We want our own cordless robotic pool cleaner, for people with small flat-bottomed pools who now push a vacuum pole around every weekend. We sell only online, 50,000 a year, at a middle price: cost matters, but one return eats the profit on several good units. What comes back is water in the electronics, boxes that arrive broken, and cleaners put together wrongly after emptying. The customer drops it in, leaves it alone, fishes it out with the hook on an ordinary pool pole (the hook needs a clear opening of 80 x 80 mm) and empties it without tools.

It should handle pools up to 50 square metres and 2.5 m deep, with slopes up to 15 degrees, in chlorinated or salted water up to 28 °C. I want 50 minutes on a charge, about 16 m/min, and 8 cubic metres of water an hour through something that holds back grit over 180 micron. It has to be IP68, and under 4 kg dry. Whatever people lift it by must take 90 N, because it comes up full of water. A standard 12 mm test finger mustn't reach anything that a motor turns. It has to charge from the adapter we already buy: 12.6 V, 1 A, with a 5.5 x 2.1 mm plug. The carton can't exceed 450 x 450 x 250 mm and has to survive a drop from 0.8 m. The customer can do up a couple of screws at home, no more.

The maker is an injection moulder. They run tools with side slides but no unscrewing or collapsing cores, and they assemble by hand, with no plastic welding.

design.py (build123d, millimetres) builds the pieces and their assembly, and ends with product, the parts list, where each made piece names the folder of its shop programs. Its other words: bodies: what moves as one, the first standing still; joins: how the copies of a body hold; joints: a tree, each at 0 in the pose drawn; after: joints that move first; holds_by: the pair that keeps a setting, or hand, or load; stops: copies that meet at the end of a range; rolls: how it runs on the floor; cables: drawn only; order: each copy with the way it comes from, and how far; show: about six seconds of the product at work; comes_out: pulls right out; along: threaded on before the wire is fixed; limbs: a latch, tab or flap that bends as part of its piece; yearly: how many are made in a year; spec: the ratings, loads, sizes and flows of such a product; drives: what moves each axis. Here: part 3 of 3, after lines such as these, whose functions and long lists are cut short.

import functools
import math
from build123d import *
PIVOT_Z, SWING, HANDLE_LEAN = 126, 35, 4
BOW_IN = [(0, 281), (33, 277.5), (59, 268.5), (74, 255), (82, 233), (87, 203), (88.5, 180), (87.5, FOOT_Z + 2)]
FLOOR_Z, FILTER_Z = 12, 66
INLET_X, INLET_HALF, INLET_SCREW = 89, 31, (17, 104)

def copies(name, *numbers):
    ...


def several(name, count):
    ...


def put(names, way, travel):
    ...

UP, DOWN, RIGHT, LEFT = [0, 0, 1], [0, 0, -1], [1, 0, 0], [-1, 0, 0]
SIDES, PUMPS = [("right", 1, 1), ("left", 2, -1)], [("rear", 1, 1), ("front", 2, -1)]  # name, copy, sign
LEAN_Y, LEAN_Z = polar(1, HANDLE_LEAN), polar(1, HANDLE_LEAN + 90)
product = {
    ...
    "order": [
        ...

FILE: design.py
        {"group": "upper unit", "steps": [
            {"put": ["Skirt-1"]}, put("Rim seal-1", DOWN, 35), put(several("Pocket patch", 2), UP, 60), put("@power unit", DOWN, 100),
            put(several("Outlet duct", 2), UP, 25), put(several("Duct screw", 4), UP, 65),
            put("@right pivot", UP, 70), put("@left pivot", UP, 70), put(several("Bearing cap", 2), UP, 40), put(several("Cap screw", 4), UP, 50),
            put(several("Outlet flap", 2), UP, 40), put("@dome", UP, 95), put(several("Dome screw", 8), DOWN, 100),
            put("Handle-1", [0, *LEAN_Z], 35), put(several("Handle screw", 2), [0, -LEAN_Y[0], -LEAN_Y[1]], 20)]},
        {"group": "filter", "steps": [{"put": ["Mesh-1"]}, put("Filter frame-1", UP, 15)]},
        *[{"group": f"{side} wheel", "steps": [{"put": [f"Wheel-{n}"]}, put(f"Tyre-{n}", [s, 0, 0], 25)]} for side, n, s in SIDES],
        *[{"group": f"{end} fork", "steps": [
            {"put": [f"Fork-{n}"]}, put(f"Steering wheel-{n}", DOWN, 30), put(f"Steering wheel pin-{n}", RIGHT, 35)]} for end, n, _ in PUMPS],
        {"put": ["Chassis-1"]},
        put(several("Ballast plate", 2), UP, 85), put(several("Ballast cover", 2), UP, 85),
        put(several("Cover washer", 2), UP, 75), put(several("Cover screw", 2), UP, 85),
        put(several("Inlet flap", 2), UP, 70), put(several("Flap strip", 2), UP, 55), put(several("Strip screw", 4), UP, 60),
        put(several("Drain valve", 2), DOWN, 15), put(several("Drain screen", 2), UP, 80), put(several("Wiper", 2), UP, 100),
        put("@rear fork", DOWN, 60), put("@front fork", DOWN, 60),
        put(several("Wave washer", 2), UP, 35), put(several("Fork cap", 2), UP, 35), put(several("Fork screw", 2), UP, 45),
        *[step for side, n, s in SIDES for step in (
            put(f"@{side} wheel", [s, 0, 0], 30), put(f"Axle-{n}", [s, 0, 0], 50), put(f"Axle clip-{n}", UP, 60), put(f"Hub cap-{n}", [s, 0, 0], 16))],
        put("@filter", UP, 40), put("@upper unit", UP, 100),
        # The latches are pinned on while open, before filter and upper unit go in, and then swung shut; listed last and shut
        *[{"put": [f"Latch-{n}"], "path": [[0, 0, 2], [s * 30, 0, 0]]} for _, n, s in SIDES],
        put(copies("Latch pin", 1, 4), [0, 1, 0], 25), put(copies("Latch pin", 2, 3), [0, -1, 0], 25),
    ],
    "show": [
        {"move": {"rear impeller": 720, "rear outlet flap": 55, "front inlet flap": 40, "rear inlet flap": 40,
                  "handle": -SWING - HANDLE_LEAN, "roll": 60}, "seconds": 0.8},
        {"move": {"rear impeller": 2520, "roll": 400}, "seconds": 1.4, "steady": True},
        {"move": {"rear outlet flap": 0, "handle": -HANDLE_LEAN, "front steering": 15}, "seconds": 0.7},
        {"move": {"front impeller": 720, "front outlet flap": 55, "handle": SWING - HANDLE_LEAN, "roll": 340}, "seconds": 0.8},
        {"move": {"front impeller": 2520, "roll": 0}, "seconds": 1.4, "steady": True},
        {"move": {"front outlet flap": 0, "front inlet flap": 0, "rear inlet flap": 0, "handle": 0, "front steering": 0}, "seconds": 0.7},
    ],
    "spec": {
        "grams": 3600, "size": [354, 344, 329], "volts": 11.1, "watts": 30, "ip": 68, "run_hours": 0.83,
        "loads": [  # lifted out full of water
            {"on": "Handle-1", "newtons": 90, "way": UP, "at": [0, -LEAN_Y[1] * (BOW_IN[0][1] - PIVOT_Z), BOW_IN[0][1]]}],
        # The pump's own head. The whole path lies under water, and each pump draws through both inlets
        "flows": [{"of": "water", "bar": 0.05, "in": [s * INLET_X, s * 100, FLOOR_Z + 3], "out": [0, s * 90, 138], "bore": 15,
                   "open": {f"{end} inlet flap": 40, f"{end} outlet flap": 55}} for end, _, s in PUMPS],
    },
}
